We need an open-frame isolating transformer for operating theatres. Panel builders put it in a ventilated cabinet to make the unearthed supply, so that a first earth fault doesn't cut power in mid-operation. It takes 230 V, 50 or 60 Hz, and gives 3150 VA at 230 V, continuously at 40 °C. There's a 115 V midpoint, and either half may be loaded alone at full current. Keep the output within 5% of 230 V from no load to full load, and the heat under 130 W. It has to meet EN 61558-2-15: inrush at most 12 times rated current and short-circuit voltage at most 3%. Our test house also wants 3.75 kV and 12 mm of creepage between input and output. Mains disturbance must be drained off before it reaches the theatre side.

The cabinet leaves 340 x 270 x 220 mm (length, width, height) and 55 kg. Four M8 screws fix the unit from above, on 240 mm along the length by 204 mm across. Fitters hoist it by two hooks, up to 12 mm thick, and it may hang at any angle. Supply and load cables are flexible 10 mm², 5.1 mm across. Functional earth and sensor wires are up to 4 mm², 3.0 mm across. The protective earth comes on an M5 ring lug. The cabinet has a 25 A gG fuse and a relay that reads PTC sensors (DIN 44081) in one loop and warns near 120 °C. Nobody should be able to touch a live joint at the supply and load terminals by accident while wiring.

We'll make 1,500 a year. We wind, varnish, weld, machine and bend sheet ourselves, and have printers for jigs. Moulders, die casters, press shops, foundries, extruders, platers and the usual electrical wholesalers are all within reach.

**Design reasoning**

**What the theatre supply asks**

Rated output current is 3150 / 230 = 13.7 A, and the input takes about 14.2 A. Three things set the size: low inrush, little heat and a height of 220 mm. For lifting I book 50 kg, so each hook carries about 250 N.

**1. A flat core with a coil on each leg**

I use a UI 180 core: 300 x 180 mm, legs 60 wide, window 60 x 180, stacked 80 high. It lies flat. Stood on end it is 300 mm high. Stood on its long edge, the two coils side by side measure 239 mm. Both break the 220 mm limit.

All the turns could go on one leg. The mean turn then grows and the copper rises by about 17%, and the heat has one thick coil to leave by. Two coils win.

UI 168 is the next size down. At the same flux and stack it needs 133 turns a leg, but four layers hold only about 120.

**2. Flux set by the inrush**

Each leg has 124 primary turns, 248 in series. B = 230 / (4.44 × 50 × 248 × 0.0048 m²) = 0.87 T, or about 0.9 T in the steel itself. Switching on at the worst instant can double that to 1.8 T, still short of saturation near 2 T before remanence is added. At 1.4 T the doubled flux would be far past it. A 60 Hz supply lowers the flux by a sixth.

The secondary has 127 turns a leg. That gives 230 × 254 / 248 = 235.6 V at no load, and the 2.4% makes up the drop under load.

**3. Strip copper in an even number of layers**

The conductor is enamelled strip, 4.75 x 2.12 mm, or 10 mm². It runs at 1.4 A/mm². Four layers bring both ends out at the front, where the terminals are.

Round wire of the same section is 3.6 mm thick. Three layers would end at the rear. Four would make the two windings and their insulation 31 mm thick, where the half window leaves 26.75 mm beside the bobbin tube.

**4. A midpoint that loads both legs**

If each coil made one 115 V half, a load on one half would draw on one leg only, while the series primary drives both. So each secondary is split into two sections of 63.5 turns. The outer sections of both legs give 0 to 115 V, and the inner ones 115 to 230 V. The half turn lets a section start above the leg and end below it.

**5. Keeping mains out of the theatre**

- Two aramid barriers, each 1 mm thick, part the windings.
- Between them lies a copper foil screen with its own terminal. Its ends overlap by 30 mm with film between, so there is neither a gap nor a shorted turn.
- Each winding stops 6.5 mm short of the flanges. The path round the barriers' edges is 2 × 6.5 = 13 mm.
- A PTC bead lies on each secondary, under the outer wrap. A short link on the terminals puts the two in series.

**6. Feet, air and lifting**

The flanges reach 33 mm below the core. Hat-shaped rails 44 mm high leave 11 mm under them for air. Core bolts and foot screws share the lines 240 mm apart, so one 4 mm rail under each yoke serves both.

A 3 mm S355 bracket over the front yoke carries the terminals and the two 15 mm lifting eyes. In a level pull the sole bends at its relief, where a single sheet would take 250 N × 29 mm / 41 mm³ = 176 MPa. With the twist from the ear's offset this comes to about 210 MPa, against a yield of 355 MPa and without counting the shelf's help. If one hook slips, the other takes 500 N and a single sheet would yield at 420 MPa. So a second 3 mm plate, 28 mm wide, is welded on each sole across the relief. It adds 42 mm³, which at least halves this to 210 MPa. The front sleeves reach up through both sheets, and the 14.5 mm holes let the bolts enter aslant. Holes of 19 mm in the bracket let a key down to the front M8 screws.

**7. Earthing without a shorted core**

Four M10 bolts clamp the core. Glass-fibre sleeves and washers insulate them from the sheets and under their heads; their nuts earth them on the rails. A steel strap is welded across the sheets at one outside edge only and screwed to the bracket and front rail. It encloses no flux. A lead goes on to the rear rail.

**8. Terminals with one screw per pole**

Rail-mounted feed-through terminals have two screw joints in each path. I solder the inner lead to a tag, so apart from the sensor link only the cabinet's cables are under a terminal screw. Five large poles have throats 5.4 mm wide for the 5.1 mm cable; six small ones have 3.4 mm for 3.0 mm. In each, a screw in a steel cage pushes a pressure plate toward a tinned copper bar, so it never turns on the strands. The blocks snap onto a slotted lip of the bracket. Hoods cover the large tags.

**Making it at 1,500 a year**

- Core: 0.5 mm electrical steel, stamped, laced in packets of ten sheets.
- Bobbins: moulded in glass-filled PA6. Two slides form the bore, which therefore has draft; tapered glass-laminate wedges take up the gap.
- Rails, bracket, strap: laser and brake. The quantity needs no press tool, and holes can move late. The sole plates are lasered and welded to the bracket before it is plated.
- Terminal blocks, hoods, plugs: moulded in flame-retardant PA6, with draft.
- Bars and pressure plates: progressive dies, with an inside bend radius of one thickness.
- Cages: sawn from bar, broached and tapped, with a roof one thread diameter thick.
- Sleeves, wedges, insulating washers: sawn, since a laser chars glass-reinforced resin.
- Bought: screws, bolts, nuts, washers, thermistors, sleeving, ferrules.

**Order of assembly**

1. Wind primary, barrier, screen, barrier and secondary on each bobbin. Lay on the sensor and wrap.
2. Stand the coils side by side, lace in the sheets from alternate ends and drive the wedges.
3. Fit rails and sleeves. Put the front bolts into the bracket aslant before it goes on: 110 mm bolts cannot enter later under a shelf 46 mm up.
4. Tighten the bolts, then screw on the strap and weld it.
5. Impregnate and bake, with the lip, feet and earth points masked.
6. Fill the terminal blocks, weld in their plugs and snap them on.
7. Dress, brace and solder the leads. Fit each hood with a bead of silicone adhesive along its seam, and test.

**Check against the brief**

- Space: met, 303 x 245 x 197 mm in 340 x 270 x 220 mm.
- Mass: met. Core 26 kg, copper 16 kg and steel fittings about 2 kg leave 11 kg of the 55 kg for plastics, insulation and varnish; I book 50 kg in all.
- Output voltage: met by calculation. 235.6 V at no load; 235.6 − 13.7 × 0.43 Ω hot = about 230 V at full load. Both lie within 218.5 to 241.5 V.
- Midpoint: met by calculation, 230 × 127 / 248 = 117.8 V at no load. Either half alone carries its full current on both legs.
- Heat: about 80 W in hot copper and 30 W in the core, 110 W in all. To be tested.
- Temperature: 110 W over some 0.25 m² at 10 W/m²K is a 44 K surface rise. To be tested at 40 °C.
- Inrush: to be tested against 12 times rated current. Remanence can carry the core past 2 T, so the peak has to be worked out first; if it is too high, a higher stack must lower the flux, as the secondary's four layers have no room for more turns.
- Short-circuit voltage: resistance gives 2.0% cold, and leakage brings the estimate to 2.4%, or 2.6% at 60 Hz, where 3% is allowed. To be tested.
- Creepage: met, 13 mm against 12 mm at the windings' edges, as long as each margin is wound within 0.5 mm; the leads are sleeved. The 3.75 kV is to be tested.
- Disturbance: a screen on each leg, both on one terminal; coupling to be tested.
- Fixing and cables: met. Slots 9 mm wide on 240 x 204, throats as above, an M5 earth screw.
- Sensor loop: met, two DIN 44081 sensors for 120 °C in series.
- Hoisting: to be tested with the doubled sole. The 15 mm eyes take 12 mm hooks, but only the level pull is worked above, not the steep hang. Its stress in sole, ear and shelf, also on one hook, has to be worked out before release.
- Touch: the large tags are hooded and the screws are sunk. To be tested with a finger probe.

Trade-offs I accept, and last a point still open:

- Both eyes are at the front, so the unit hangs steeply and the fitter must guide its rear.
- It is not short-circuit proof. A dead short draws about 0.6 kA, and the cabinet's fuse must clear it.
- Varnished coils cannot be replaced; terminals can.
- The hoods' short snap tongues are strained hard when fitted and need a trial. The beam sum 1.5 × 0.9 × 0.6 / 3.1² gives 8%, where PA6 usually takes 4 to 6%, so this stays open: the tongues must be longer or their barbs lower before the moulds are cut. A broken one could let a hood drop off live tags, so a bead of silicone adhesive holds each hood as well, and has to be cut to change a terminal.

design.py (build123d, millimetres) builds the pieces and their assembly, and ends with product, the parts list, where each made piece names the folder of its shop programs. Its other words: bodies: what moves as one, the first standing still; joins: how the copies of a body hold; joints: a tree, each at 0 in the pose drawn; stops: copies that meet at the end of a range; couples: gears, screws, belts and cables; order: each copy with the way it comes from, and how far; show: about six seconds of the product at work; yearly: how many are made in a year; spec: the ratings, loads, sizes and flows of such a product; turn: leaves its place by turning; tools: tool points with their payload; harnesses: wires and cables with their ends, holds and runs, cut to length. Part 1 of 2:

FILE: design.py
"""Medical isolation transformer, 3150 VA, 230 V to 230/115 V, on a UI 180 core that lies flat."""
from math import cos, radians, sin, tan
from types import SimpleNamespace

from build123d import *


DRAFT = 0.5
LEAN = tan(radians(DRAFT))
STANDING = (Align.CENTER, Align.CENTER, Align.MIN)
HANGING = (Align.CENTER, Align.CENTER, Align.MAX)

# Core: U and I sheets, laced in from alternate ends
LEG = 60
CORE_L, CORE_W = 5 * LEG, 3 * LEG
BOLT_X, BOLT_Y = 2 * LEG, LEG
CORE_HOLE, LAMINATION = 14, 0.5
PACKET, PACKETS = 5, 16
STACK = PACKET * PACKETS

# Foot rails
RAIL_T, RAIL_R, RAIL_W, RAIL_H, RAIL_L, RAIL_HAT = 4, 4, 35, 44, 232, 166
FIX_Y, FIX_SLOT = 102, (14, 9)  # M8 screws on 204 x 240
RAIL_HOLE, SOLE_HOLE = 11, 14.5  # a bolt's sleeve stands on the rail and passes the bracket, whose doubled sole takes the bolt aslant
CORE_TOP = RAIL_H + STACK

# Bobbins: the bore takes a UI 180 leg (DIN 41302); four wedges with the taper of its draft are driven tight and cut off flush
WEDGE_L, WEDGE_W, WEDGE_GAP = 75, 50, 0.5
BORE_W, BORE_H, BORE_R, WAIST = LEG + 0.5, STACK + 2 * WEDGE_GAP, 1, 5
BOBBIN_L, WALL = 179, 3
TUBE_R, TUBE_CROWN = 3, 0.5
FLANGE_W, FLANGE_H, FLANGE_R = 119, 146, 18
SLOT_W, SLOT_PITCH, SLOT_DEPTHS, TOOTH_R = 6.5, 16.5, (28, 20, 20, 20, 28), 4.5
LEDGE_W, LEDGE_R, RIB_OUT, RIB_T, RIB_H, RIB_YS = 106, 6, 8, 2, 18, (8.25, 24.75, 50)
COIL_Z = RAIL_H + STACK / 2
TRAVERSE = BOBBIN_L - 2 * WALL

# Coils: four layers of enamelled strip in each half winding, 0.9 T at 50 Hz for a low inrush
VOLTS, HZ, AMPS_IN, AMPS_OUT, FUSE_AMPS = 230, 50, 14.2, 13.7, 25  # the gG fuse and the thermistors' relay belong to the cabinet
PRIMARY_TURNS, SECONDARY_TURNS, STRIP = 124, 127, (4.75, 2.12)  # on each leg
WINDING_T, BARRIER_T, MARGIN = 9.5, 1, 6.5
SCREEN_T, FOIL_T = 0.3, 0.1  # the foil's ends overlap by 30 mm with its film backing between them: no gap, no shorted turn
WRAP_T, LAP_STEP, LAPS = 0.8, 0.4, 10
BULGE, SAG = 0.1, 0.3  # each mm of build lifts and arches the short sides by so much
WINDING_L = TRAVERSE - 2 * MARGIN
SCREEN_AT = WINDING_T + BARRIER_T
SECONDARY_AT = SCREEN_AT + SCREEN_T + BARRIER_T
WRAP_AT = SECONDARY_AT + WINDING_T
SENSOR_D, SENSOR_L, SENSOR_SLEEVE = 3, 14, (4, 3, 40)
LEAD_HOLE, TAB_W, TAB_ROOT, TAB_X = 6, 6, 16, 92
RIDGE_W, RIDGE_X, RIDGE_TAPER = 24, 41, 65  # where the wrap rises over the thermistor

# Terminal bracket
SHEET, BEND_R = 3, 3
BRACKET_W, BRACKET_H, EAR_X, EAR_Y = 245, 49, 144, 81.5
SHELF_X, SHELF_CUT = 67, 43
SOLE_X, SOLE_Y, SOLE_CUT, SOLE_RELIEF, RELIEF = 107, 41, 5, 7, 3  # a wide relief eases the ear's root
DOUBLER_X, DOUBLER_Y = (108, 136), (43, 86)  # from under the bolt's washer past the relief, short of the key's way
LIP_X, WINDOW_W, WINDOW_PITCH, WINDOWS = 118.5, 5.5, 7.5, 20
LIP_H, WINDOW_L, WINDOW_D = 12.5, 7.5, 6.5  # the windows run right through the bend
ACCESS_D, ACCESS_X = 19, 122  # a key passes through to the fixing screws
EYE_D, EYE_Y, EYE_Z = 15, 107, 30  # for lifting hooks
LABEL_W, LABEL_L, LABEL_R, LABEL_T, LABEL_AT = 42, 124, 1, 0.1, (89.5, 3.5)
SHELF_Z = CORE_TOP + BRACKET_H

# Earthing: the supply's protective conductor, to 10 mm2, goes on an M5 ring lug between the plain washers of the screw on the ear
EARTH_D, EARTH_Y, EARTH_Z = 5, -89, 36
EARTH_HEAD, EARTH_WASHER, EARTH_LOCK = (9.5, 3.7), (10, 5.3, 1), (9.2, 5.1, 1.2)
TOOTHED, TEETH, TOOTH_GAP = (10, 5.3, 0.6), 8, (2.6, 1.4)
EARTH_L, BOND_NUT, LUG_T = 14, (8, 4.7), 1
# A strap, welded across the sheets, bonds core and front rail to the bracket; it passes outside the core, so that no earth loop links the flux
STRAP_T, STRAP_W, STRAP_END, STRAP_HOLE, STRAP_NOTCH = 2.5, 20, 9, 5.5, 8
CRANK, CRANK_Z = 30, 42
BOND_X, BOND_Y, BOND_Z = ACCESS_X - ACCESS_D / 2, 117, 15

# M10 core bolts, drawn up to 10 Nm: insulated from the sheets and under their heads, earthed by their nuts on the rails
BOLT_D, BOLT_L, BOLT_HEAD, BOLT_AF, NUT_H = 10, 110, 6.4, 16, 8.4
WASHER, LOCK_WASHER = (30, 10.5, 2.5), (18.1, 10.2, 2.2)  # outside, bore, thickness
FIBRE_WASHER = (30, 10.5, 2)
SLEEVE_GAP = 0.5  # the bolt clamps the stack and not the sleeve
REAR_SLEEVE = (13, 10.6, STACK - SLEEVE_GAP)
FRONT_SLEEVE = (*REAR_SLEEVE[:2], REAR_SLEEVE[2] + 2 * SHEET)

# Sleeving over the primary's series joint, its end pressed flat on the sole; it lies behind the key's way
SLEEVING, SLEEVING_END, SLEEVING_L, PINCH_L, SLEEVING_T = (13.5, 13), (19, 6), 35, 4, 0.7
JOINT_X, JOINT_Y, JOINT_Z = 105, -100, CORE_TOP + SHEET + SLEEVING[1] / 2

# Terminals for 10 and 4 mm2 (IEC 60999), for blades of 1 x 4 and 0.6 x 3.5: x from the bracket's lip, z from its shelf
LARGE = SimpleNamespace(
    pitch=11.25, depth=25, top=23, shoulder=23, floor=-3.5, sill=-3.6, mouth=(6.6, 11), axis=13, hole=4.6, pad=10, marker=(4.3, 3, 8),
    cage=(12, 9, 15), roof=4, width=5.4, plate=0.8, tag=9.8, bend=30,
    thread=4, lead=0.7, shank=12, head=(7, 2.6), slot=1.2, travel=7)
SMALL = SimpleNamespace(
    pitch=7.5, depth=16.5, top=17.5, shoulder=12.5, floor=0, sill=-1.2, mouth=(4.4, 7.5), axis=9, hole=3.8, pad=5.5, marker=(2.8, 2, 5),
    cage=(6, 5.5, 11), roof=3, width=3.4, plate=0.6, tag=16.4, bend=90,
    thread=3, lead=0.5, shank=8, head=(5.5, 2), slot=0.8, travel=4.3)
BAR_T, TAG_W, TAG_END, EYE = 1.2, 5.4, 4, (5, 2.6)  # two leads of 4 mm2 hook into the eye
BACK, BASE, BASE_SLOPE = 0.3, -13, tan(radians(6.5))
NOSE_X, NOSE_Z, NOSE_BEVEL, NOSE_SEAM, SEAM_STEP = 34.5, -7.5, 1.5, 19.5, 0.2
HOOD_T, FIN_X, FIN_Z, FIN_T, TAG_WAY = 1.4, 26.5, -5.3, 2.5, 7.7
TONGUE_X, TONGUE_ROOT, TONGUE_T, TONGUE_BARB = 17, 22.3, 0.9, 0.6
SHOULDER_X, PAD_H, GROOVE_W, GROOVE_D, BROW, BROW_H, DIMPLE_D, DIMPLE_X = 5, 0.6, 1.2, 1, 0.8, 6, 1, 22
HOOK_W, HOOK_TOP, JAW_W, JAW_GAP, ENTRY = 5.3, 2.5, 2.4, 1, 0.6
CATCH_T, BARB, BARB_L = 1.6, 0.8, 3.5
PLAY, SLACK = 0.1, 0.3  # room for a moulded and for a cut size
SKIN, SILL, PLUG_H, PLUG_WALL = 2, 1.8, 5, 1.2
WELD = 0.3  # a plug's oversize, which melts in its shear joint
SNAP_ROOM = 0.2  # a barb passes its edge by so much
LATCH_Z = -LIP_H - SNAP_ROOM
INPUT_Y, OUTPUT_Y, SIGNAL_YS = -8 * WINDOW_PITCH, 4 * WINDOW_PITCH, [k * WINDOW_PITCH for k in (-4, -1, 1)]

# Sensor link, with a ferrule to DIN 46228-4 on each end
LINKED = (4, 5)  # the small poles that it joins
FERRULE_D, FERRULE_L, COLLAR_D, COLLAR_L, COLLAR_X = 1.5, 10, 3.4, 6, 7


def crest(build):
    """Height of a coil's top over its axis, at that build over the bobbin's tube."""
    return BORE_H / 2 + WALL + build * (1 + BULGE)


# Where the leads leave a coil, across and above its axis
PRIMARY_LEADS = [(side * 2 * SLOT_PITCH, crest(0) + 4.25) for side in (-1, 1)]
SECONDARY_LEADS = [(slot * SLOT_PITCH, side * (crest(SECONDARY_AT) + WINDING_T / 2)) for slot, side in ((1, 1), (-1, -1), (0, -1), (-1, 1))]
SCREEN_LEAD, SENSOR_LEAD = (0, crest(SCREEN_AT + SCREEN_T / 2)), (0, crest(WRAP_AT) + SENSOR_SLEEVE[0] / 2)


def make_ring(outside, bore, height):
    with BuildPart() as ring:
        Cylinder(outside / 2, height, align=STANDING)
        Hole(bore / 2)
    return ring.part


def make_core_u():
    with BuildPart() as packet:
        with BuildSketch():
            with Locations((-LEG / 2, 0)):
                Rectangle(CORE_L - LEG, CORE_W)
            Rectangle(CORE_L - 2 * LEG, LEG, mode=Mode.SUBTRACT)
            with Locations((-BOLT_X, -BOLT_Y), (-BOLT_X, BOLT_Y)):
                Circle(CORE_HOLE / 2, mode=Mode.SUBTRACT)
        extrude(amount=PACKET)
    return packet.part


def make_core_i():
    with BuildPart() as packet:
        Box(LEG, CORE_W, PACKET, align=STANDING)
        with GridLocations(0, 2 * BOLT_Y, 1, 2):
            Hole(CORE_HOLE / 2)
    return packet.part


def make_foot_rail():
    leg, low, high = (RAIL_HAT - RAIL_T) / 2, RAIL_T / 2, RAIL_H - RAIL_T / 2
    with BuildPart() as rail:
        with BuildSketch(Plane.YZ):
            with BuildLine():
                FilletPolyline((-RAIL_L / 2, low), (-leg, low), (-leg, high), (leg, high), (leg, low), (RAIL_L / 2, low), radius=RAIL_R + RAIL_T / 2)
            trace(line_width=RAIL_T)
        extrude(amount=RAIL_W / 2, both=True)
        with BuildSketch():
            with GridLocations(0, 2 * FIX_Y, 1, 2):
                SlotOverall(*FIX_SLOT)
            with GridLocations(0, 2 * BOLT_Y, 1, 2):
                Circle(RAIL_HOLE / 2)
        extrude(amount=RAIL_H, mode=Mode.SUBTRACT)
        with Locations(Pos(BOND_X - BOLT_X, RAIL_HAT / 2, BOND_Z) * Rot(X=-90)):
            Hole(EARTH_D / 2, RAIL_T)
    return rail.part


def strap_line():
    """Corners of the earth strap's middle line, in y and z: under the sole, down the yoke, in to the rail's leg."""
    side, leg, top = (CORE_W + STRAP_T) / 2, (RAIL_HAT + STRAP_T) / 2, CORE_TOP - STRAP_T / 2
    return [(BRACKET_W / 2, top), (side, top), (side, CRANK_Z), (leg, CRANK_Z - (side - leg) / tan(radians(CRANK))), (leg, STRAP_END)]


def make_earth_strap():
    with BuildPart() as strap:
        with BuildSketch(Plane.YZ):
            with BuildLine():
                FilletPolyline(*strap_line(), radius=1.5 * STRAP_T)
            trace(line_width=STRAP_T)
        extrude(amount=STRAP_W / 2, both=True)
        with Locations((0, 0, CORE_TOP - STRAP_NOTCH)):  # clear of the key's way
            Box(STRAP_W, FIX_Y + ACCESS_D / 2, STRAP_NOTCH, align=Align.MIN, mode=Mode.SUBTRACT)
        with Locations((0, BOND_Y, CORE_TOP), Pos(0, RAIL_HAT / 2, BOND_Z) * Rot(X=90)):
            Hole(STRAP_HOLE / 2, STRAP_T)
    return strap.part


def wedge_section():
    thick = WEDGE_GAP + LEAN * (BOBBIN_L - WAIST) / 2
    return [(-WEDGE_L, 0), (0, 0), (0, thick), (-WEDGE_L, thick - LEAN * WEDGE_L)]


def make_wedge():
    with BuildPart() as wedge:
        with BuildSketch(Plane.XZ):
            Polygon(*wedge_section(), align=None)
        extrude(amount=WEDGE_W / 2, both=True)
    return wedge.part


def make_rear_sleeve():
    return make_ring(*REAR_SLEEVE)


def make_front_sleeve():
    return make_ring(*FRONT_SLEEVE)


def make_fibre_washer():
    return make_ring(*FIBRE_WASHER)


def former(build, lean=0):
    """A coil's outline at that build over the bobbin's tube."""
    w, sag = BORE_W / 2 + WALL + build, TUBE_CROWN + SAG * build
    h = crest(build) - sag
    with BuildSketch() as outline:
        with BuildLine():
            Line((-w, 0), (lean * h - w, h))
            SagittaArc((lean * h - w, h), (w - lean * h, h), sag)
            Line((w - lean * h, h), (w, 0))
            mirror(about=Plane.XZ)
        make_face()
        fillet([v for v in outline.vertices() if abs(v.Y) > 1], TUBE_R + build)
    return outline.sketch


def layer(build, thickness, length):
    with BuildPart() as tube:
        with BuildSketch(Plane.YZ):
            add(former(build + thickness))
            add(former(build), mode=Mode.SUBTRACT)
        extrude(amount=length / 2, both=True)
    return tube.part


def make_bobbin():
    """A tube between two slotted flanges, whose ribbed ledges reach over the yokes."""
    end, rim, ledge = BOBBIN_L / 2, FLANGE_H / 2, BORE_H / 2 + WALL - RIB_T / 4
    with BuildPart() as ribs:
        with BuildSketch(Plane.YZ.offset(end)):
            with Locations((0, ledge)):
                Rectangle(LEDGE_W, RIB_T)
            with Locations([(side * y, ledge + RIB_H / 2) for y in RIB_YS for side in (-1, 1)]):
                Rectangle(RIB_T, RIB_H)
        extrude(amount=RIB_OUT, taper=2 * DRAFT)
        with BuildSketch(Plane.XZ):
            Polygon((end + RIB_OUT, ledge + RIB_T), (end + RIB_OUT, ledge + RIB_H), (end + RIB_T / 4, ledge + RIB_H), align=None)
        extrude(amount=FLANGE_W, both=True, mode=Mode.SUBTRACT)
        with BuildSketch():
            RectangleRounded(BOBBIN_L + 2 * RIB_OUT, LEDGE_W, LEDGE_R)
        extrude(amount=rim, mode=Mode.INTERSECT)
        mirror(about=Plane.XY)
    with BuildPart() as bobbin:
        with BuildSketch(Plane.YZ.offset(end)) as flange:
            RectangleRounded(FLANGE_W, FLANGE_H, FLANGE_R)
            for k, depth in enumerate(SLOT_DEPTHS, -2):
                with Locations((k * SLOT_PITCH, rim), (k * SLOT_PITCH, -rim)):
                    SlotOverall(2 * depth, SLOT_W, rotation=90, mode=Mode.SUBTRACT)
            fillet([v for v in flange.vertices() if abs(v.Y) > rim - 1 and abs(v.X) < 2 * SLOT_PITCH + SLOT_W], TOOTH_R)
        extrude(amount=-WALL)
        with BuildSketch(Plane.XZ):  # draft on the face toward the winding
            Polygon((0, -rim), (end - WALL + LEAN * rim, -rim), (end - WALL, 0), (end - WALL + LEAN * rim, rim), (0, rim), align=None)
        extrude(amount=FLANGE_W, both=True, mode=Mode.SUBTRACT)
        extrude(Plane.YZ * former(0, LEAN), amount=end, dir=(1, 0, 0))
        add(ribs)
        with BuildSketch(Plane.YZ.offset(WAIST / 2)) as waist:
            RectangleRounded(BORE_W, BORE_H, BORE_R)
        extrude(amount=end - WAIST / 2, taper=-DRAFT, mode=Mode.SUBTRACT)
        extrude(waist.sketch, amount=-WAIST, mode=Mode.SUBTRACT)
        mirror(about=Plane.YZ)
    return bobbin.part


def make_primary():
    return layer(0, WINDING_T, WINDING_L)


def insulation(build, thickness, winding_at):
    """A barrier with the edge margins of its winding, taped over the leads."""
    with BuildPart() as barrier:
        add(layer(build, thickness, TRAVERSE))
        add(layer(winding_at, WINDING_T, WINDING_L), mode=Mode.SUBTRACT)
        with BuildSketch(Plane.YZ.offset(WINDING_L / 2)):
            with Locations(PRIMARY_LEADS + SECONDARY_LEADS):
                Circle(LEAD_HOLE / 2)
        extrude(amount=MARGIN, mode=Mode.SUBTRACT)
    return barrier.part


def make_inner_barrier():
    return insulation(0, SCREEN_AT, 0)


def make_outer_barrier():
    return insulation(SCREEN_AT + SCREEN_T, BARRIER_T + WINDING_T, SECONDARY_AT)


def make_screen():
    """The room of a lapped turn of foil. Its end is folded out in three layers between the unbroken barriers; the lead is welded along the whole narrow tip."""
    with BuildPart() as screen:
        add(layer(SCREEN_AT, SCREEN_T, 2 * TAB_X))
        with BuildSketch():
            Rectangle(TAB_X, TAB_W, align=(Align.MIN, Align.CENTER))
            Rectangle(TRAVERSE / 2, TAB_ROOT, align=(Align.MIN, Align.CENTER))
        extrude(amount=FLANGE_H, mode=Mode.INTERSECT)
        add(layer(SCREEN_AT, SCREEN_T, WINDING_L))
    return screen.part


def make_secondary():
    return layer(SECONDARY_AT, WINDING_T, WINDING_L)


def make_wrap():
    pitch = TRAVERSE / LAPS
    with BuildPart() as lap:
        for x, step in ((-pitch / 2, 0), (pitch / 2, LAP_STEP)):
            with BuildSketch(Plane.YZ.offset(x)):
                add(former(WRAP_AT + WRAP_T + step))
        loft(ruled=True)
    with BuildPart() as wrap:
        with GridLocations(pitch, 0, LAPS, 1):
            add(lap)
        with BuildSketch(Plane.XY.offset(crest(WRAP_AT))), Locations((RIDGE_X, 0)):
            Rectangle(TRAVERSE, RIDGE_W, align=(Align.MIN, Align.CENTER))
        extrude(amount=SENSOR_SLEEVE[0] + WRAP_T, taper=RIDGE_TAPER)
        split(bisect_by=Plane.YZ.offset(TRAVERSE / 2), keep=Keep.BOTTOM)
        with BuildSketch(Plane.YZ.offset(TAB_X)), Locations((0, crest(WRAP_AT))):
            SlotOverall(2 * SENSOR_SLEEVE[0], SENSOR_SLEEVE[0], rotation=90)
        extrude(amount=-SENSOR_SLEEVE[2], mode=Mode.SUBTRACT)
        extrude(Plane.YZ * former(WRAP_AT), amount=TRAVERSE, both=True, mode=Mode.SUBTRACT)
    return wrap.part


def make_bracket():
    """A shelf on two ears, whose soles lie under the front core bolts; the terminals hook on its lip."""
    mid, zone, top = SHEET / 2, BEND_R + SHEET, BRACKET_H - SHEET / 2
    edge, ear = BRACKET_W / 2, BRACKET_W / 2 - EAR_Y
    with BuildPart() as bracket:
        with BuildSketch(Plane.XY.offset(BRACKET_H - SHEET)):  # shelf
            Polygon((SHELF_X, 0), (LIP_X - zone, 0), (LIP_X - zone, EAR_Y), (EAR_X - zone, EAR_Y), (EAR_X - zone, edge),
                    (SHELF_X + SHELF_CUT, edge), (SHELF_X, edge - SHELF_CUT), align=None)
            with Locations((LIP_X - zone, EAR_Y - RELIEF / 2)):
                Circle(RELIEF / 2, mode=Mode.SUBTRACT)
        with BuildSketch():  # sole
            Polygon((SOLE_X, SOLE_Y), (EAR_X - SOLE_CUT, SOLE_Y), (EAR_X, SOLE_Y + SOLE_CUT), (EAR_X, EAR_Y - SOLE_RELIEF),
                    (EAR_X - zone, EAR_Y - SOLE_RELIEF), (EAR_X - zone, edge), (SOLE_X, edge), align=None)
            with Locations((EAR_X - zone, EAR_Y - SOLE_RELIEF / 2)):
                Circle(SOLE_RELIEF / 2, mode=Mode.SUBTRACT)
            with Locations((BOLT_X, BOLT_Y)):
                Circle(SOLE_HOLE / 2, mode=Mode.SUBTRACT)
        extrude(amount=SHEET)
        with BuildSketch(Plane.XZ.offset(-edge)):  # ear
            with BuildLine():
                FilletPolyline((EAR_X - 2 * zone, mid), (EAR_X - mid, mid), (EAR_X - mid, top), (EAR_X - 2 * zone, top), radius=BEND_R + mid)
            trace(line_width=SHEET)
        extrude(amount=ear, dir=(0, -1, 0))
        with BuildSketch(Plane.XZ):  # lip
            with BuildLine():
                FilletPolyline((LIP_X - 2 * zone, top), (LIP_X - mid, top), (LIP_X - mid, BRACKET_H - LIP_H), radius=BEND_R + mid)
            trace(line_width=SHEET)
        extrude(amount=EAR_Y - RELIEF, dir=(0, 1, 0))
        with Locations((ACCESS_X, FIX_Y)):
            Hole(ACCESS_D / 2)
        with Locations(Plane.YZ.offset(EAR_X)), Locations((EYE_Y, EYE_Z)):
            Hole(EYE_D / 2, SHEET)
        mirror(about=Plane.XZ)
        with Locations((LIP_X, 0, BRACKET_H)), GridLocations(0, WINDOW_PITCH, 1, WINDOWS):
            Box(2 * WINDOW_L, WINDOW_W, 2 * WINDOW_D, mode=Mode.SUBTRACT)
        with Locations(Plane.YZ.offset(EAR_X)), Locations((EARTH_Y, EARTH_Z)):
            Hole(EARTH_D / 2, SHEET)
        with Locations((BOND_X, BOND_Y, SHEET)):
            Hole(EARTH_D / 2, SHEET)
    return bracket.part


def make_sole_plate():
    """Doubles a sole across its relief, where the pull on the ear bends it most."""
    (x0, x1), (y0, y1) = DOUBLER_X, DOUBLER_Y
    with BuildPart() as doubler:
        with BuildSketch():
            Polygon((x0, y0), (x1, y0), (x1, y1), (x0, y1), align=None)
            with Locations((BOLT_X, BOLT_Y)):
                Circle(SOLE_HOLE / 2, mode=Mode.SUBTRACT)
        extrude(amount=SHEET)
    return doubler.part


def make_label():
    with BuildPart() as label:
        with BuildSketch():
            RectangleRounded(LABEL_W, LABEL_L, LABEL_R)
        extrude(amount=LABEL_T)
    return label.part


def base(x):
    """Height of a terminal's sloping underside."""
    return BASE - BASE_SLOPE * x


def window(t):
    """Width and height of a cage's window: bar, conductor and pressure plate."""
    return t.width + 2 * PLAY, BAR_T + t.travel + t.plate + PLAY


def cage_top(t):
    return t.floor - BAR_T + window(t)[1] + t.roof


def cage_floor(t):
    return cage_top(t) - t.cage[2]


def plate_height(t):
    return 2 * t.plate + t.shank + t.head[1] + PLAY


def plate_top(t):
    return t.floor + t.travel + plate_height(t)


def throat(t):
    """Where the funnel ends, at the front of the pressure plate."""
    return t.axis + t.cage[0] / 2 + 2 * t.plate + PLAY


def poles(t, count):
    return [(k + 0.5) * t.pitch for k in range(count)]


def pocket(t, depth=0):
    """Length and width of a cage's pocket, that far under its ceiling."""
    return t.cage[0] + SLACK + PLAY + 2 * LEAN * depth, t.cage[1] + 2 * PLAY + 2 * LEAN * depth


def chamber(t):
    """The room in one pole, open below: for the cage, the screw with its pressure plate, and the bar."""
    length, width = pocket(t)
    rooms = [(t.axis - length / 2, t.axis + length / 2, width, cage_top(t)),
             (t.axis - t.head[0] / 2 - PLAY, throat(t), t.head[0] + 2 * PLAY, plate_top(t)),
             (BACK + SKIN, t.depth - SILL, t.mouth[0], t.floor + PLAY)]
    if t is LARGE:
        rooms.append((t.axis, NOSE_X, TAG_WAY, FIN_Z))
    with BuildPart() as room:
        for x0, x1, across, ceiling in rooms:
            with BuildSketch(Plane(((x0 + x1) / 2, 0, ceiling), (1, 0, 0), (0, 0, -1))):
                Rectangle(x1 - x0, across)
            extrude(amount=ceiling - base(NOSE_X), taper=-DRAFT)
    return room.part


def mouth(t):
    """The funnel ends narrower than the cage's window, on the rounded bends of bar and pressure plate."""
    with BuildPart() as funnel:
        for x, sill, size in ((t.depth, t.sill, t.mouth), (throat(t), t.floor, (t.width, t.travel + 2 * PLAY))):
            with BuildSketch(Plane.YZ.offset(x)), Locations((0, sill)):
                Rectangle(*size, align=(Align.CENTER, Align.MIN))
        loft(ruled=True)
    return funnel.part


def hooks(t, count):
    """Middles of the windows behind a housing."""
    return [(k + 0.5) * WINDOW_PITCH for k in range(int(count * t.pitch // WINDOW_PITCH))]


def hook_slits():
    """One slit grips the lip and sits on the window's sill, the other parts the catch from the jaw."""
    jaw = JAW_W - HOOK_W / 2
    with BuildPart() as slits:
        with BuildSketch(Plane.XZ.offset(HOOK_W / 2)):
            Polygon((0, -WINDOW_D), (-SHEET, -WINDOW_D), (-SHEET - PLAY / 2, LATCH_Z + ENTRY), (-SHEET - ENTRY, LATCH_Z),
                    (ENTRY, LATCH_Z), (PLAY / 2, LATCH_Z + ENTRY), align=None)
        extrude(amount=JAW_W + JAW_GAP / 2, dir=(0, 1, 0))
        with BuildSketch(Plane.YZ.offset(-WINDOW_L)):
            Polygon((jaw - PLAY, LATCH_Z), (jaw + JAW_GAP + PLAY, LATCH_Z), (jaw + JAW_GAP, 0), (jaw, 0), align=None)
        extrude(amount=WINDOW_L - SHEET)
    return slits.part


def hook():
    """A stiff jaw goes down behind the bracket's lip; a springy catch beside it snaps under the lip."""
    rear, catch = -SHEET - PLAY - CATCH_T, HOOK_W - JAW_W - JAW_GAP - PLAY
    with BuildPart() as finger:
        for x0, x1, width in ((SLACK - WINDOW_L, SKIN / 2, JAW_W + 2 * PLAY), (rear, rear + CATCH_T, HOOK_W)):
            with BuildSketch(Plane.XY.offset(LATCH_Z)), Locations((x0, -HOOK_W / 2)):
                Rectangle(x1 - x0, width, align=Align.MIN)
            extrude(amount=HOOK_TOP - LATCH_Z, taper=DRAFT)
        add(hook_slits(), mode=Mode.SUBTRACT)
        with BuildSketch(Plane.XZ.offset(-HOOK_W / 2)), Locations((0, LATCH_Z)):
            Polygon((rear, 0), (rear, -BARB_L), (rear + CATCH_T / 2, -BARB_L), (BARB - SHEET, -BARB), (BARB - SHEET, 0), align=None)
        extrude(amount=catch, dir=(0, -1, 0))
    return finger.part


def housing(t, count):
    width, low = count * t.pitch, base(NOSE_X)
    row = [(0, y) for y in poles(t, count)]
    with BuildPart() as block:
        with BuildSketch(Plane.XY.offset(low)), Locations(((BACK + t.depth) / 2, width / 2)):
            Rectangle(t.depth - BACK, width)
        extrude(amount=t.top - low, taper=DRAFT)
        with BuildSketch(Plane.XZ):
            if t is LARGE:  # brow over the mouths, and the hood's seat
                Polygon((NOSE_SEAM, low), (t.depth, low), (t.depth, FIN_Z), align=None)
                Polygon((t.depth, t.top - BROW_H), (t.depth, t.top), (t.depth - 2 * BROW, t.top),
                        (t.depth - BROW - PLAY, t.top - BROW), (t.depth - BROW, t.top - BROW_H + BROW), align=None)
            else:  # bevelled front edge and low rear shoulder
                Polygon((t.depth, t.top - SKIN), (t.depth, t.top), (t.depth - SKIN, t.top), align=None)
                Polygon((0, t.shoulder), (SHOULDER_X - PLAY, t.shoulder), (SHOULDER_X, t.top), (0, t.top), align=None)
        extrude(amount=width, both=True, mode=Mode.SUBTRACT)
        if t is LARGE:  # fins part the tags and carry the hood
            with BuildSketch(Plane.XY.offset(FIN_Z)), Locations([(FIN_X, k * t.pitch) for k in range(1, count)]):
                Rectangle(FIN_X - NOSE_SEAM, FIN_T, align=(Align.MAX, Align.CENTER))
            extrude(amount=low - FIN_Z, taper=DRAFT)
        split(bisect_by=Plane((0, 0, BASE), z_dir=(BASE_SLOPE, 0, 1)))
        with Locations((t.axis, width / 2, t.top)):  # raised pads round the screwdriver holes, parted by grooves
            Box(t.pad, width - GROOVE_W, PAD_H, align=STANDING)
            with Locations((0, 0, -GROOVE_D)), GridLocations(0, (width - GROOVE_W / 3) / count, 1, count + 1):
                Box(t.pad, GROOVE_W, 2 * GROOVE_D, align=STANDING, mode=Mode.SUBTRACT)
        with Locations([(0, y) for y in hooks(t, count)]):
            add(hook())
        with BuildSketch(Plane.XY.offset(t.shoulder)), Locations(row):  # marker slots
            with Locations((t.marker[0], 0)):
                Rectangle(*t.marker[1:])
        extrude(amount=t.floor + SKIN - t.shoulder, taper=DRAFT, mode=Mode.SUBTRACT)
        with Locations(row):
            add(chamber(t), mode=Mode.SUBTRACT)
            add(mouth(t), mode=Mode.SUBTRACT)
            with Locations((t.axis, 0, t.top + PAD_H)):
                Hole(t.hole / 2, 3 * SKIN)
            if t is LARGE:  # nail notch behind each marker slot, dimple over each mouth
                with Locations((t.marker[1], 0, t.top)):
                    Box(t.marker[1], t.marker[1], SKIN, align=HANGING, mode=Mode.SUBTRACT)
                with Locations((DIMPLE_X, 0, t.top)):
                    Hole(DIMPLE_D / 2, SLACK)
    return block.part


def make_input_housing():
    return housing(LARGE, 2)


def make_output_housing():
    return housing(LARGE, 3)


def make_signal_housing():
    return housing(SMALL, 2)


def hood_room(count):
    """A pocket for each tag, open below and behind, and a notch over the fins."""
    t, low = LARGE, base(NOSE_X)
    across = t.pitch + 2 * SEAM_STEP - 2 * HOOD_T
    with BuildPart() as room:
        with BuildSketch(Plane.XY.offset(FIN_Z)):
            with Locations([(0, y) for y in poles(t, count)]):
                Rectangle(NOSE_X - HOOD_T, across, align=(Align.MIN, Align.CENTER))
            with Locations((0, count * t.pitch / 2)):
                Rectangle(FIN_X + PLAY, (count - 1) * t.pitch, align=(Align.MIN, Align.CENTER))
        extrude(amount=low - FIN_Z, taper=-DRAFT)
        with BuildSketch(Plane.XZ):
            Polygon((FIN_X + SLACK, FIN_Z), (NOSE_X, NOSE_Z - HOOD_T / 2), (NOSE_X, FIN_Z), align=None)
        extrude(amount=count * t.pitch, both=True, mode=Mode.SUBTRACT)
    return room.part


def hood(count):
    """Pushed on over the soldered tags; a tongue at each side snaps into the pocket under a plug."""
    t, low = LARGE, base(NOSE_X)
    width, top = count * t.pitch, cage_floor(t) - PLUG_H - PLAY
    side, catch = (t.pitch - TAG_WAY) / 2, t.axis + pocket(t, cage_top(t) - top)[0] / 2 - SNAP_ROOM
    with BuildPart() as tongues:
        with BuildSketch(Plane.XY.offset(low)):
            Polygon((TONGUE_X, side + TONGUE_T), (TONGUE_X, side + SLACK), (catch - TONGUE_BARB, side - TONGUE_BARB), (catch, side - TONGUE_BARB), (catch, side),
                    (TONGUE_ROOT, side), (TONGUE_ROOT, HOOD_T / 2), (t.depth - HOOD_T, HOOD_T / 2), (t.depth - HOOD_T, side + TONGUE_T), align=None)
        extrude(amount=top - low, dir=(0, 0, 1))
        mirror(about=Plane.XZ.offset(-width / 2))
    with BuildPart() as cover:
        with BuildSketch(Plane.XY.offset(low)), Locations((NOSE_X / 2, width / 2)):
            Rectangle(NOSE_X, width + 2 * SEAM_STEP)
        extrude(amount=t.floor - low, taper=DRAFT)
        with BuildSketch(Plane.XZ):
            Polygon((NOSE_SEAM, low), (NOSE_X, low), (NOSE_X, NOSE_Z), (NOSE_X - NOSE_BEVEL, NOSE_Z + NOSE_BEVEL),
                    (t.depth, t.sill), (t.depth, FIN_Z), align=None)
        extrude(amount=2 * width, both=True, mode=Mode.INTERSECT)
        add(hood_room(count), mode=Mode.SUBTRACT)
        add(tongues)
        split(bisect_by=Plane((0, 0, BASE), z_dir=(BASE_SLOPE, 0, 1)))
    return cover.part


def make_input_hood():
    return hood(2)


def make_output_hood():
    return hood(3)


def cage(t):
    """The screw in its roof drives the pressure plate toward the bar that lies on its floor."""
    length, width, height = t.cage
    with BuildPart() as clamp:
        Box(length, width, height)
        with Locations((0, 0, height / 2 - t.roof)):
            Box(length, *window(t), align=HANGING, mode=Mode.SUBTRACT)
        with Locations((0, 0, height / 2)):
            Hole(t.thread / 2, t.roof)
    return clamp.part


def make_large_cage():
    return cage(LARGE)


def make_small_cage():
    return cage(SMALL)


def plate_line(t):
    """Corners of a pressure plate's middle line, in x and z: through the window, up the cage's front, over the rim of the screw's head."""
    back, low, high = t.cage[0] / 2 + 1.5 * t.plate, t.plate / 2, plate_height(t) - t.plate / 2
    return [(-t.cage[0] / 2, low), (back, low), (back, high), (t.hole / 2, high)]


def plate(t):
    """As wide as the window: the screw turns on it and not on the strands, and lifts it again by its head."""
    with BuildPart() as stirrup:
        with BuildSketch(Plane.XZ):
            with BuildLine():
                FilletPolyline(*plate_line(t), radius=1.5 * t.plate)
            trace(line_width=t.plate)
        extrude(amount=t.width / 2, both=True)
    return stirrup.part


def make_large_plate():
    return plate(LARGE)


def make_small_plate():
    return plate(SMALL)


def bed(t):
    """Where a bar's flat begins and ends, from the screw's axis."""
    return BACK + SKIN + PLAY - t.axis, t.cage[0] / 2 + 2 * PLAY


def tag(t):
    """Middle plane of a bar's solder tag, at its eye; the bar's top lies at z = 0 under the screw."""
    return Pos(bed(t)[1], 0, -2 * BAR_T) * Rot(Y=t.bend) * Pos(t.tag, 0, 1.5 * BAR_T)


def bar(t):
    """Its tag stands clear of the housing, where the iron reaches it from the front."""
    with BuildPart() as strip:
        with BuildSketch(Plane.XZ):
            with BuildLine():
                flat = Line(*[(x, -BAR_T / 2) for x in bed(t)])
                bend = JernArc(flat @ 1, flat % 1, 1.5 * BAR_T, -t.bend)
                PolarLine(bend @ 1, t.tag, -t.bend)
            trace(line_width=BAR_T)
        extrude(amount=t.width / 2, both=True)
        with BuildSketch(Plane(tag(t))):
            RectangleRounded(2 * TAG_END, TAG_W, BAR_T / 2)
        extrude(amount=BAR_T / 2, both=True)
        with BuildSketch(Plane(tag(t))):
            SlotOverall(*EYE)
        extrude(amount=BAR_T, both=True, mode=Mode.SUBTRACT)
    return strip.part


def make_large_bar():
    return bar(LARGE)


def make_small_bar():
    return bar(SMALL)


def plug(t):
    """Shuts a pole from below and carries its cage; it welds to the cage's pocket or the screw's room, whichever is wider."""
    length, width = pocket(t)
    seat_l, seat_w = pocket(t, t.cage[2] + PLUG_H)
    room_w = t.head[0] + 2 * PLAY + 2 * LEAN * (plate_top(t) - cage_floor(t) + PLUG_H)
    with BuildPart() as cup:
        with BuildSketch():
            Rectangle(length, width)
        with BuildSketch(Plane.XY.offset(-PLUG_H)):
            Rectangle(seat_l + WELD, max(seat_w, room_w) + WELD)
        loft(ruled=True)
        with BuildSketch(Plane.XY.offset(-PLUG_H)):
            RectangleRounded(length - 2 * PLUG_WALL, width - 2 * PLUG_WALL, PLUG_WALL / 2)
        extrude(amount=PLUG_H - PLUG_WALL, taper=DRAFT, mode=Mode.SUBTRACT)
    return cup.part


def make_large_plug():
    return plug(LARGE)


def make_small_plug():
    return plug(SMALL)


def make_clamp_screw(t):
    across, high = t.head
    with BuildPart() as screw:
        Cylinder(across / 2, high, align=STANDING)
        Cylinder(t.thread / 2, t.shank, align=HANGING)
        with Locations((0, 0, high)):
            Box(across, t.slot, high, mode=Mode.SUBTRACT)
    return screw.part


def make_nut(d, across_flats, height):
    with BuildPart() as nut:
        with BuildSketch():
            RegularPolygon(across_flats / 2, 6, major_radius=False)
            Circle(d / 2, mode=Mode.SUBTRACT)
        extrude(amount=height)
    return nut.part


def make_core_bolt():
    with BuildPart() as bolt:
        with BuildSketch():
            RegularPolygon(BOLT_AF / 2, 6, major_radius=False)
        extrude(amount=BOLT_HEAD)
        Cylinder(BOLT_D / 2, BOLT_L, align=HANGING)
    return bolt.part


def make_earth_screw():
    across, high = EARTH_HEAD
    with BuildPart() as screw:
        Cylinder(across / 2, high, align=STANDING)
        fillet(screw.edges().sort_by(Axis.Z)[-1], high / 2)
        Cylinder(EARTH_D / 2, EARTH_L, align=HANGING)
        with Locations((0, 0, high)), PolarLocations(0, 2, angular_range=180):
            Box(EARTH_D, 1, high, mode=Mode.SUBTRACT)
    return screw.part


def make_toothed_washer():
    outside, _, thickness = TOOTHED
    with BuildPart() as washer:
        add(make_ring(*TOOTHED))
        with PolarLocations(outside / 2, TEETH):
            Box(*TOOTH_GAP, thickness, align=STANDING, mode=Mode.SUBTRACT)
    return washer.part


def make_thermistor():
    with BuildPart() as bead:
        Cylinder(SENSOR_D / 2, SENSOR_L, rotation=(0, 90, 0))
    return bead.part


def make_ferrule():
    with BuildPart() as ferrule:
        Cylinder(COLLAR_D / 2, COLLAR_L, align=STANDING)
        Box(FERRULE_D, FERRULE_D, FERRULE_L, align=HANGING)  # crimped square
    return ferrule.part


def make_joint_sleeve():
    with BuildPart() as sleeve:
        for wall, mode in ((0, Mode.ADD), (SLEEVING_T, Mode.SUBTRACT)):
            for y, section in ((0, SLEEVING_END), (PINCH_L, SLEEVING_END), (3 * PINCH_L, SLEEVING), (SLEEVING_L, SLEEVING)):
                with BuildSketch(Plane.XZ.offset(-y)), Locations((0, section[1] / 2)):
                    SlotOverall(*(size - 2 * wall for size in section))
            loft(ruled=True, mode=mode)
    return sleeve.part


LARGE_YS = [INPUT_Y + y for y in poles(LARGE, 2)] + [OUTPUT_Y + y for y in poles(LARGE, 3)]
SMALL_YS = [start + y for start in SIGNAL_YS for y in poles(SMALL, 2)]
# Bond screws, tight in sole and rails: the face under the head, and the thickness to the far face, where a nut holds a ring lug
BONDS = [(Pos(BOND_X, BOND_Y, CORE_TOP - STRAP_T) * Rot(X=180), STRAP_T + SHEET),
         (Pos(BOND_X, RAIL_HAT / 2 + STRAP_T, BOND_Z) * Rot(X=-90), STRAP_T + RAIL_T),
         (Pos(BOND_X - 2 * BOLT_X, RAIL_HAT / 2, BOND_Z) * Rot(X=-90), RAIL_T)]

if __name__ == "__main__":
    coils = [Pos(0, y, COIL_Z) for y in (-LEG, LEG)]
    layers = [Pos(0, 0, RAIL_H + k * PACKET) * Rot(Z=180 * k) for k in range(PACKETS)]
    over = [Pos(x, y, CORE_TOP + 2 * SHEET * (x > 0)) for x in (-BOLT_X, BOLT_X) for y in (-BOLT_Y, BOLT_Y)]
    under = [Pos(x, y, RAIL_H - RAIL_T) * Rot(X=180) for x in (-BOLT_X, BOLT_X) for y in (-BOLT_Y, BOLT_Y)]
    seat = FIBRE_WASHER[2] + WASHER[2]
    earth = Pos(EAR_X, EARTH_Y, CORE_TOP + EARTH_Z) * Rot(Y=90)
    heads, studs = [place for place, _ in BONDS], [place * Pos(Z=-grip - LUG_T) * Rot(X=180) for place, grip in BONDS]
    wedges = [place * Rot(X=flip) * Rot(Z=end) * Pos(BOBBIN_L / 2, 0, STACK / 2) for place in coils for flip in (0, 180) for end in (0, 180)]
    large, small = ([Pos(LIP_X + t.axis, y, SHELF_Z) for y in ys] for t, ys in ((LARGE, LARGE_YS), (SMALL, SMALL_YS)))
    lifted = [place * Pos(Z=SMALL.floor + (FERRULE_D if n in LINKED else SMALL.travel)) for n, place in enumerate(small, 1)]

    def copies(piece, places, z=0):
        return [place * Pos(Z=z) * piece for place in places]

    assembly = Compound(children=[
        *copies(make_foot_rail(), [Pos(X=-BOLT_X), Pos(X=BOLT_X)]),  # Foot rail
        *copies(make_core_u(), layers),  # Core U
        *copies(make_core_i(), [place * Pos(X=BOLT_X) for place in layers]),  # Core I
        *copies(make_bobbin(), coils),  # Bobbin
        *copies(make_primary(), coils),  # Primary winding
        *copies(make_inner_barrier(), coils),  # Inner barrier
        *copies(make_screen(), coils),  # Screen
        *copies(make_outer_barrier(), coils),  # Outer barrier
        *copies(make_secondary(), coils),  # Secondary winding
        *copies(make_thermistor(), [place * Pos((WINDING_L - SENSOR_L) / 2, *SENSOR_LEAD) for place in coils]),  # Thermistor
        *copies(make_ring(*SENSOR_SLEEVE), [place * Pos(TAB_X, *SENSOR_LEAD) * Rot(Y=-90) for place in coils]),  # Sensor sleeve
        *copies(make_wrap(), coils),  # Wrap
        *copies(make_wedge(), wedges),  # Wedge
        Pos(Z=CORE_TOP) * make_bracket(),  # Bracket-1
        *copies(make_sole_plate(), [Pos(Z=CORE_TOP + SHEET), Pos(Z=CORE_TOP + 2 * SHEET) * Rot(X=180)]),  # Sole plate
        Pos(*LABEL_AT, SHELF_Z) * make_label(),  # Label-1
        *copies(make_rear_sleeve(), over[:2], -REAR_SLEEVE[2] - SLEEVE_GAP),  # Rear sleeve
        *copies(make_front_sleeve(), over[2:], -FRONT_SLEEVE[2] - SLEEVE_GAP),  # Front sleeve
        *copies(make_fibre_washer(), over),  # Fibre washer
        *copies(make_ring(*WASHER), [place * Pos(Z=FIBRE_WASHER[2]) for place in over] + under),  # Washer
        *copies(make_core_bolt(), over, seat),  # Core bolt
        *copies(make_ring(*LOCK_WASHER), under, WASHER[2]),  # Lock washer
        *copies(make_nut(BOLT_D, BOLT_AF, NUT_H), under, WASHER[2] + LOCK_WASHER[2]),  # Nut
        Pos(X=BOND_X) * make_earth_strap(),  # Earth strap-1
        *copies(make_toothed_washer(), heads + studs + [earth]),  # Toothed washer
        *copies(make_earth_screw(), heads, TOOTHED[2]),  # Bond screw
        *copies(make_nut(EARTH_D, *BOND_NUT), studs, TOOTHED[2]),  # Bond nut
        *copies(make_ring(*EARTH_WASHER), [earth, earth * Pos(Z=EARTH_WASHER[2])], TOOTHED[2]),  # Earth washer
        earth * Pos(Z=TOOTHED[2] + 2 * EARTH_WASHER[2]) * make_ring(*EARTH_LOCK),  # Earth lock washer-1
        earth * Pos(Z=TOOTHED[2] + 2 * EARTH_WASHER[2] + EARTH_LOCK[2]) * make_earth_screw(),  # Earth screw-1
        Pos(JOINT_X, -BRACKET_W / 2, CORE_TOP + SHEET) * make_joint_sleeve(),  # Joint sleeve-1
        Pos(LIP_X, INPUT_Y, SHELF_Z) * make_input_housing(),  # Input housing-1
        Pos(LIP_X, OUTPUT_Y, SHELF_Z) * make_output_housing(),  # Output housing-1
        *copies(make_signal_housing(), [Pos(LIP_X, y, SHELF_Z) for y in SIGNAL_YS]),  # Signal housing
        Pos(LIP_X, INPUT_Y, SHELF_Z) * make_input_hood(),  # Input hood-1
        Pos(LIP_X, OUTPUT_Y, SHELF_Z) * make_output_hood(),  # Output hood-1
        *copies(make_large_cage(), large, cage_floor(LARGE) + LARGE.cage[2] / 2),  # Large cage
        *copies(make_large_bar(), large, LARGE.floor),  # Large bar
        *copies(make_large_plug(), large, cage_floor(LARGE)),  # Large plug
        *copies(make_large_plate(), large, LARGE.floor + LARGE.travel),  # Large pressure plate
        *copies(make_clamp_screw(LARGE), large, LARGE.floor + LARGE.travel + LARGE.plate + LARGE.shank),  # Large screw
        *copies(make_small_cage(), small, cage_floor(SMALL) + SMALL.cage[2] / 2),  # Small cage
        *copies(make_small_bar(), small, SMALL.floor),  # Small bar
        *copies(make_small_plug(), small, cage_floor(SMALL)),  # Small plug
        *copies(make_small_plate(), lifted),  # Small pressure plate
        *copies(make_clamp_screw(SMALL), lifted, SMALL.plate + SMALL.shank),  # Small screw
        *copies(make_ferrule(), [small[n - 1] * Pos(COLLAR_X, 0, SMALL.floor + FERRULE_D / 2) * Rot(Y=90) for n in LINKED]),  # Ferrule
    ])


def made(folder, material, finish):
    return {"folder": folder, "material": material, "finish": finish}


def thread(t):
    return [{"male": True, "d": t.thread, "pitch": t.lead, "from": [0, 0, 0], "to": [0, 0, -t.shank]}]


def names(piece, numbers):
    return [f"{piece}-{n}" for n in numbers]


def put(what, way=None, travel=30):
    return {"put": what if isinstance(what, list) else [what], **({"from": way, "travel": travel} if way else {})}


UP, DOWN, FRONT, REAR, FAR, NEAR = [0, 0, 1], [0, 0, -1], [1, 0, 0], [-1, 0, 0], [0, 1, 0], [0, -1, 0]
COIL = ["Bobbin", "Primary winding", "Inner barrier", "Screen", "Outer barrier", "Secondary winding", "Wrap"]
BLOCKS = [("Input housing-1", "Large", (1, 2)), ("Output housing-1", "Large", (3, 4, 5)), *[(f"Signal housing-{n}", "Small", (2 * n - 1, 2 * n)) for n in (1, 2, 3)]]
SIZES, POLE_YS = {"Large": LARGE, "Small": SMALL}, {"Large": LARGE_YS, "Small": SMALL_YS}
SHUT = {size: 360 * t.travel / t.lead for size, t in SIZES.items()}  # degrees from open to the bar
UNDONE = 360 * (FERRULE_D - SMALL.travel) / SMALL.lead  # degrees from a ferrule back to open
# Each clamp: housing, size, number, its screw's range, and what its pressure plate shuts on
CLAMPS = [(block, size, n, *(([UNDONE, 0], f"Ferrule-{LINKED.index(n) + 1}") if size == "Small" and n in LINKED else ([0, SHUT[size]], f"{size} bar-{n}")))
          for block, size, numbers in BLOCKS for n in numbers]
TILT, TILT_AT = 25, [BOLT_X + 17, 0, CORE_TOP - 1]  # the front bolts go into the bracket aslant, past its lip
HANG = radians(26)  # from the centre of mass up to the lifting eyes


def clamp_joints(size, n, turns):
    t = SIZES[size]
    guide = {"on": "frame", "axis": DOWN, "at": [LIP_X + t.axis, POLE_YS[size][n - 1], SHELF_Z]}
    return [{"name": f"{size} clamp {n}", "type": "screw", "moves": f"{size} screw {n}", "pitch": t.lead, "range": turns, **guide},
            {"name": f"{size} plate {n}", "type": "slide", "moves": f"{size} pressure plate {n}", "range": [turn * t.lead / 360 for turn in turns], **guide}]


def coil_steps(n):
    wound = [{"put": [f"{piece}-{n}"], "in_place": "wound"} for piece in COIL[1:]]
    return {"group": f"coil {n}", "steps": [put(f"Bobbin-{n}"), *wound[:-1], put(f"Sensor sleeve-{n}", UP), put(f"Thermistor-{n}", FRONT, LEG), wound[-1]]}


def packet_steps(n):
    return [put(f"Core U-{n}", REAR if n % 2 else FRONT, CORE_L), put(f"Core I-{n}", FRONT if n % 2 else REAR, 2 * LEG)]


def block_steps(block, size, numbers):
    clamps = [{"group": f"{size} insert {n}", "steps": [put(f"{size} cage-{n}"), put(f"{size} bar-{n}", FRONT), put(f"{size} screw-{n}", UP),
                                                        put(f"{size} pressure plate-{n}", FRONT)]} for n in numbers]
    fill = [put(block), *[put(f"@{size} insert {n}", DOWN, 50) for n in numbers], put(names(f"{size} plug", numbers), DOWN)]
    return [*clamps, {"group": block.lower(), "steps": fill}, put("@" + block.lower(), UP, 50)]


def lead(piece, n, at, by="weld", x=WINDING_L / 2):
    """Leads are joined to a coil on the winder, before the next layer covers them."""
    return {"on": f"{piece}-{n}", "after": f"{piece}-{n}", "by": by, "at": [x, (2 * n - 3) * LEG + at[0], COIL_Z + at[1]], "out": FRONT}


def solder_tag(size, n):
    """A lead is hooked through a tag's eye and soldered: from below on a large one, along a small one."""
    t, y = SIZES[size], POLE_YS[size][n - 1]
    eye = Plane(Pos(LIP_X + t.axis, y, SHELF_Z + t.floor) * tag(t) * Pos(Z=-BAR_T / 2))
    at, out = (eye.origin, -eye.z_dir) if t is LARGE else (eye.origin + TAG_END * eye.x_dir, eye.x_dir)
    return {"on": f"{size} bar-{n}", "by": "solder", "at": list(at), "out": list(out)}


def ring_lug(n, out):
    place, grip = BONDS[n - 1]
    face = Plane(place).offset(-grip)
    return {"on": f"Bond screw-{n}", "by": "ring M5", "at": list(face.origin), "out": out, "row": list(-face.z_dir)}


def bead(on, at, along=FAR):
    """A saddle of silicone adhesive closes round the lead and braces it."""
    return {"by": "glue", "on": on, "at": at, "along": along}


ENDS = {
    **{f"P{n} {end}": lead("Primary winding", n, at) for n in (1, 2) for end, at in zip(("start", "finish"), PRIMARY_LEADS)},
    **{f"S{n} {end}": lead("Secondary winding", n, at) for n in (1, 2) for end, at in zip(("start", "inner end", "outer start", "finish"), SECONDARY_LEADS)},
    **{f"screen {n}": lead("Screen", n, SCREEN_LEAD, x=TAB_X) for n in (1, 2)},
    **{f"PTC {n}": {**lead("Thermistor", n, SENSOR_LEAD, "lead"), "row": FAR, "pitch": 1.2} for n in (1, 2)},
    **{name: solder_tag("Large", n) for n, name in enumerate(("in 0", "in 230", "out 0", "out 115", "out 230"), 1)},
    **{name: solder_tag("Small", n) for n, name in enumerate(("A", "B", "ST 1", "ST 2", "ST 3", "ST 4"), 1)},
    **{f"link {n}": {"on": f"Small bar-{n}", "drawn": f"Ferrule-{k}", "by": "ferrule", "out": FRONT,
                     "at": [LIP_X + SMALL.axis + COLLAR_X + COLLAR_L, SMALL_YS[n - 1], SHELF_Z + SMALL.floor + FERRULE_D / 2]} for k, n in enumerate(LINKED, 1)},
    "P joint": {"by": "splice", "at": [JOINT_X, JOINT_Y, JOINT_Z], "along": NEAR},
    "sole": ring_lug(1, [-0.6, -0.8, 0]), "front rail": ring_lug(2, REAR), "rear rail": ring_lug(3, FRONT),
}
# Mains leads lie down on the yoke, the tap's leads run under the shelf, sensor leads follow the flanges
YOKE = f"Core U-{PACKETS}"
HOLDS = {
    "mains 1": bead(YOKE, [101.5, 56, 126.7]), "mains 2": bead(YOKE, [104, 2, 128.5]), "mains 3": bead("Bobbin-1", [101.5, -48, 132]),
    "N bead": bead("Sole plate-2", [127, -79, 133.5], [1, 0.6, -0.1]), "L bead": bead(YOKE, [116, -27, 127], [1, -1, 0]),
    "tap 1": bead("Bracket-1", [104, -18, 164.5]), "tap 2": bead("Bracket-1", [104, 10, 164.5]),
    "0 bead": bead("Bobbin-2", [90, 43.5, 145.2], FRONT), "230 bead": bead("Bobbin-2", [90, 76.5, 145.2], FRONT),
    "ear bead": bead("Bracket-1", [139, -82, 149], [0.2, 0.7, -0.6]), "sleeve end": {"at": [134, -65, 143], "along": [-0.8, 1, 0]},
    "screen bead": bead("Bobbin-2", [96, 10, 139]),
    "sensor 1": bead("Bobbin-1", [91.5, -19, 153]), "sensor 2": bead("Bobbin-2", [91.5, 34, 153]),
    "fork 1": {"at": [117, 0, 140], "along": FRONT}, "fork 2": {"at": [117, 15, 140], "along": FRONT},
    "A bead": bead(YOKE, [118, 12, 126]),
    "rail 1": bead("Wrap-2", [60, 76.5, 14.5], FRONT), "rail 2": bead("Wrap-2", [-60, 76.5, 14.5], FRONT),
    "inner bead": bead("Bobbin-1", [93.5, -16, 18]), "outer bead": bead("Bobbin-2", [96, 12, 28]),
}


def harness(name, wire, amps, nets, sleeved=(), bare=()):
    """Each net: name, first end, last end. Each run: ends and holds in turn, with the free length and the points it is dressed along between them."""
    places = [place for run in (*bare, *sleeved) for place in run if isinstance(place, str)]
    return {"name": name, "after": "Earth screw-1",
            "ends": {place: ENDS[place] for place in places if place in ENDS},
            "holds": {place: HOLDS[place] for place in places if place in HOLDS},
            "runs": [{"via": run, "dressed": True} for run in bare] + [{"via": run, "dressed": True, "cover": "sleeve"} for run in sleeved],
            "wires": [[net, *(end if "." in end else f"{end}.1" for end in ends), wire, amps] for net, *ends in nets]}


# The coils are alike and the flux runs through them in opposite ways, so like ends are joined.
# Each secondary is two sections of equal turns. The outer sections of both legs give 0 to 115 V and the inner ones 115 to 230 V,
# so that a load on the tap draws on both legs alike.
HARNESSES = [
    harness("Primary", "4 mm2 silicone black", AMPS_IN,
            [("N", "P1 start", "in 0"), ("L", "P2 start", "in 230"), ("P mid", "P1 finish", "P joint"), ("P mid", "P2 finish", "P joint")],
            [["P1 start", 54, [97, -91, 140], [109, -85, 142], "N bead", 50, [138, -67, 135], [139, -57, 144], "in 0"],
             ["P2 start", 41, [100, 22, 132], "mains 2", 33, "L bead", 53, [129, -39, 134], "in 230"],
             ["P2 finish", 53, [101.5, 93, 131.8], "mains 1", 55, [106, 30, 127], "mains 2", 51, [106, -25, 129], "mains 3", 52, [100.5, -66, 133], "P joint"],
             ["P1 finish", 35, [101.5, -27, 132], "mains 3"]]),
    harness("Secondary", "4 mm2 silicone black", AMPS_OUT,
            [("S 0", "S2 finish", "out 0"), ("S 58", "S2 outer start", "S1 outer start"), ("S 115", "S1 finish", "out 115"),
             ("S 115", "S1 start", "out 115"), ("S 173", "S1 inner end", "S2 inner end"), ("S 230", "S2 start", "out 230")],
            [["S2 finish", 9, "0 bead", 70, [108, 39, 141], [130, 34, 137], "out 0"],
             ["S2 start", 9, "230 bead", 70, [110, 76, 147], [134, 60, 145], "out 230"],
             ["S1 finish", 82, [104, -73, 147], [109, -52, 158], "tap 1", 28, "tap 2", 78, [105, 32, 158], [117, 44, 148], [134, 47, 148], "out 115"],
             ["S1 start", 49, [101, -40, 149], "tap 1"],
             ["S1 inner end", 77, [100, -76.5, 22.8], [100, -56, 14], "inner bead", 77, [101, 18, 18], [102, 43.5, 22.8], "S2 inner end"],
             ["S1 outer start", 84, [100, -60, 22.8], "outer bead", 68, [104, 36, 29], [103, 60, 22.8], "S2 outer start"]]),
    harness("Screens", "4 mm2 PTFE blue", FUSE_AMPS,
            [("Screen", "screen 1", "B"), ("Screen", "screen 2", "B")],
            [["sleeve end", 78, [121, -53, 145], [114, -36, 138], [114, -20, 136], [132, -19, 136], "B"],
             ["screen 2", 58, [104.5, 60, 139.2], [101.5, 43, 138], "screen bead", 65, [100, -8, 136], [118, -12, 133], [132, -18, 134], "B"]],
            [["screen 1", 84, [104, -60, 139.2], [101, -77, 142], [100, -91, 149], [115, -86, 156], [128, -86, 156], "ear bead", 20, "sleeve end"]]),
    # Pole A is the core's functional terminal; the protective conductor has the screw on the ear.
    harness("Earthing", "4 mm2 PTFE green-yellow", FUSE_AMPS,
            [("PE", "sole", "A"), ("PE", "front rail", "rear rail")],
            [["sole", 102, [106.5, 96, 130], [108, 78, 136.8], [108.4, 61, 136.8], [108.4, 48, 136.8], [115, 36, 132], "A bead", 59, [121, -8, 127], [132, -26, 129], "A"],
             ["front rail", 42, [88, 76.5, 15], "rail 1", 120, "rail 2", 57, [-90, 76.5, 15], "rear rail"]]),
    harness("Sensors", "AWG24 PTFE black", 0.01,
            [("ST 1", "PTC 1.1", "ST 1"), ("ST 2", "PTC 1.2", "ST 2"), ("ST 2", "PTC 2.1", "ST 3"), ("ST 4", "PTC 2.2", "ST 4")],
            [["PTC 1", 58, [98, -60, 153], [95, -42, 157], "sensor 1", 41, [96, -4, 150], [106, 0, 141], "fork 1", 23, [131, -3, 140], "ST 1"], ["fork 1", 23, [131, 3, 140], "ST 2"],
             ["PTC 2", 45, [98, 60, 153], [95, 44, 157], "sensor 2", 41, [96, 19, 150], [106, 15, 142], "fork 2", 23, [131, 12, 140], "ST 3"], ["fork 2", 23, [131, 18, 140], "ST 4"]]),
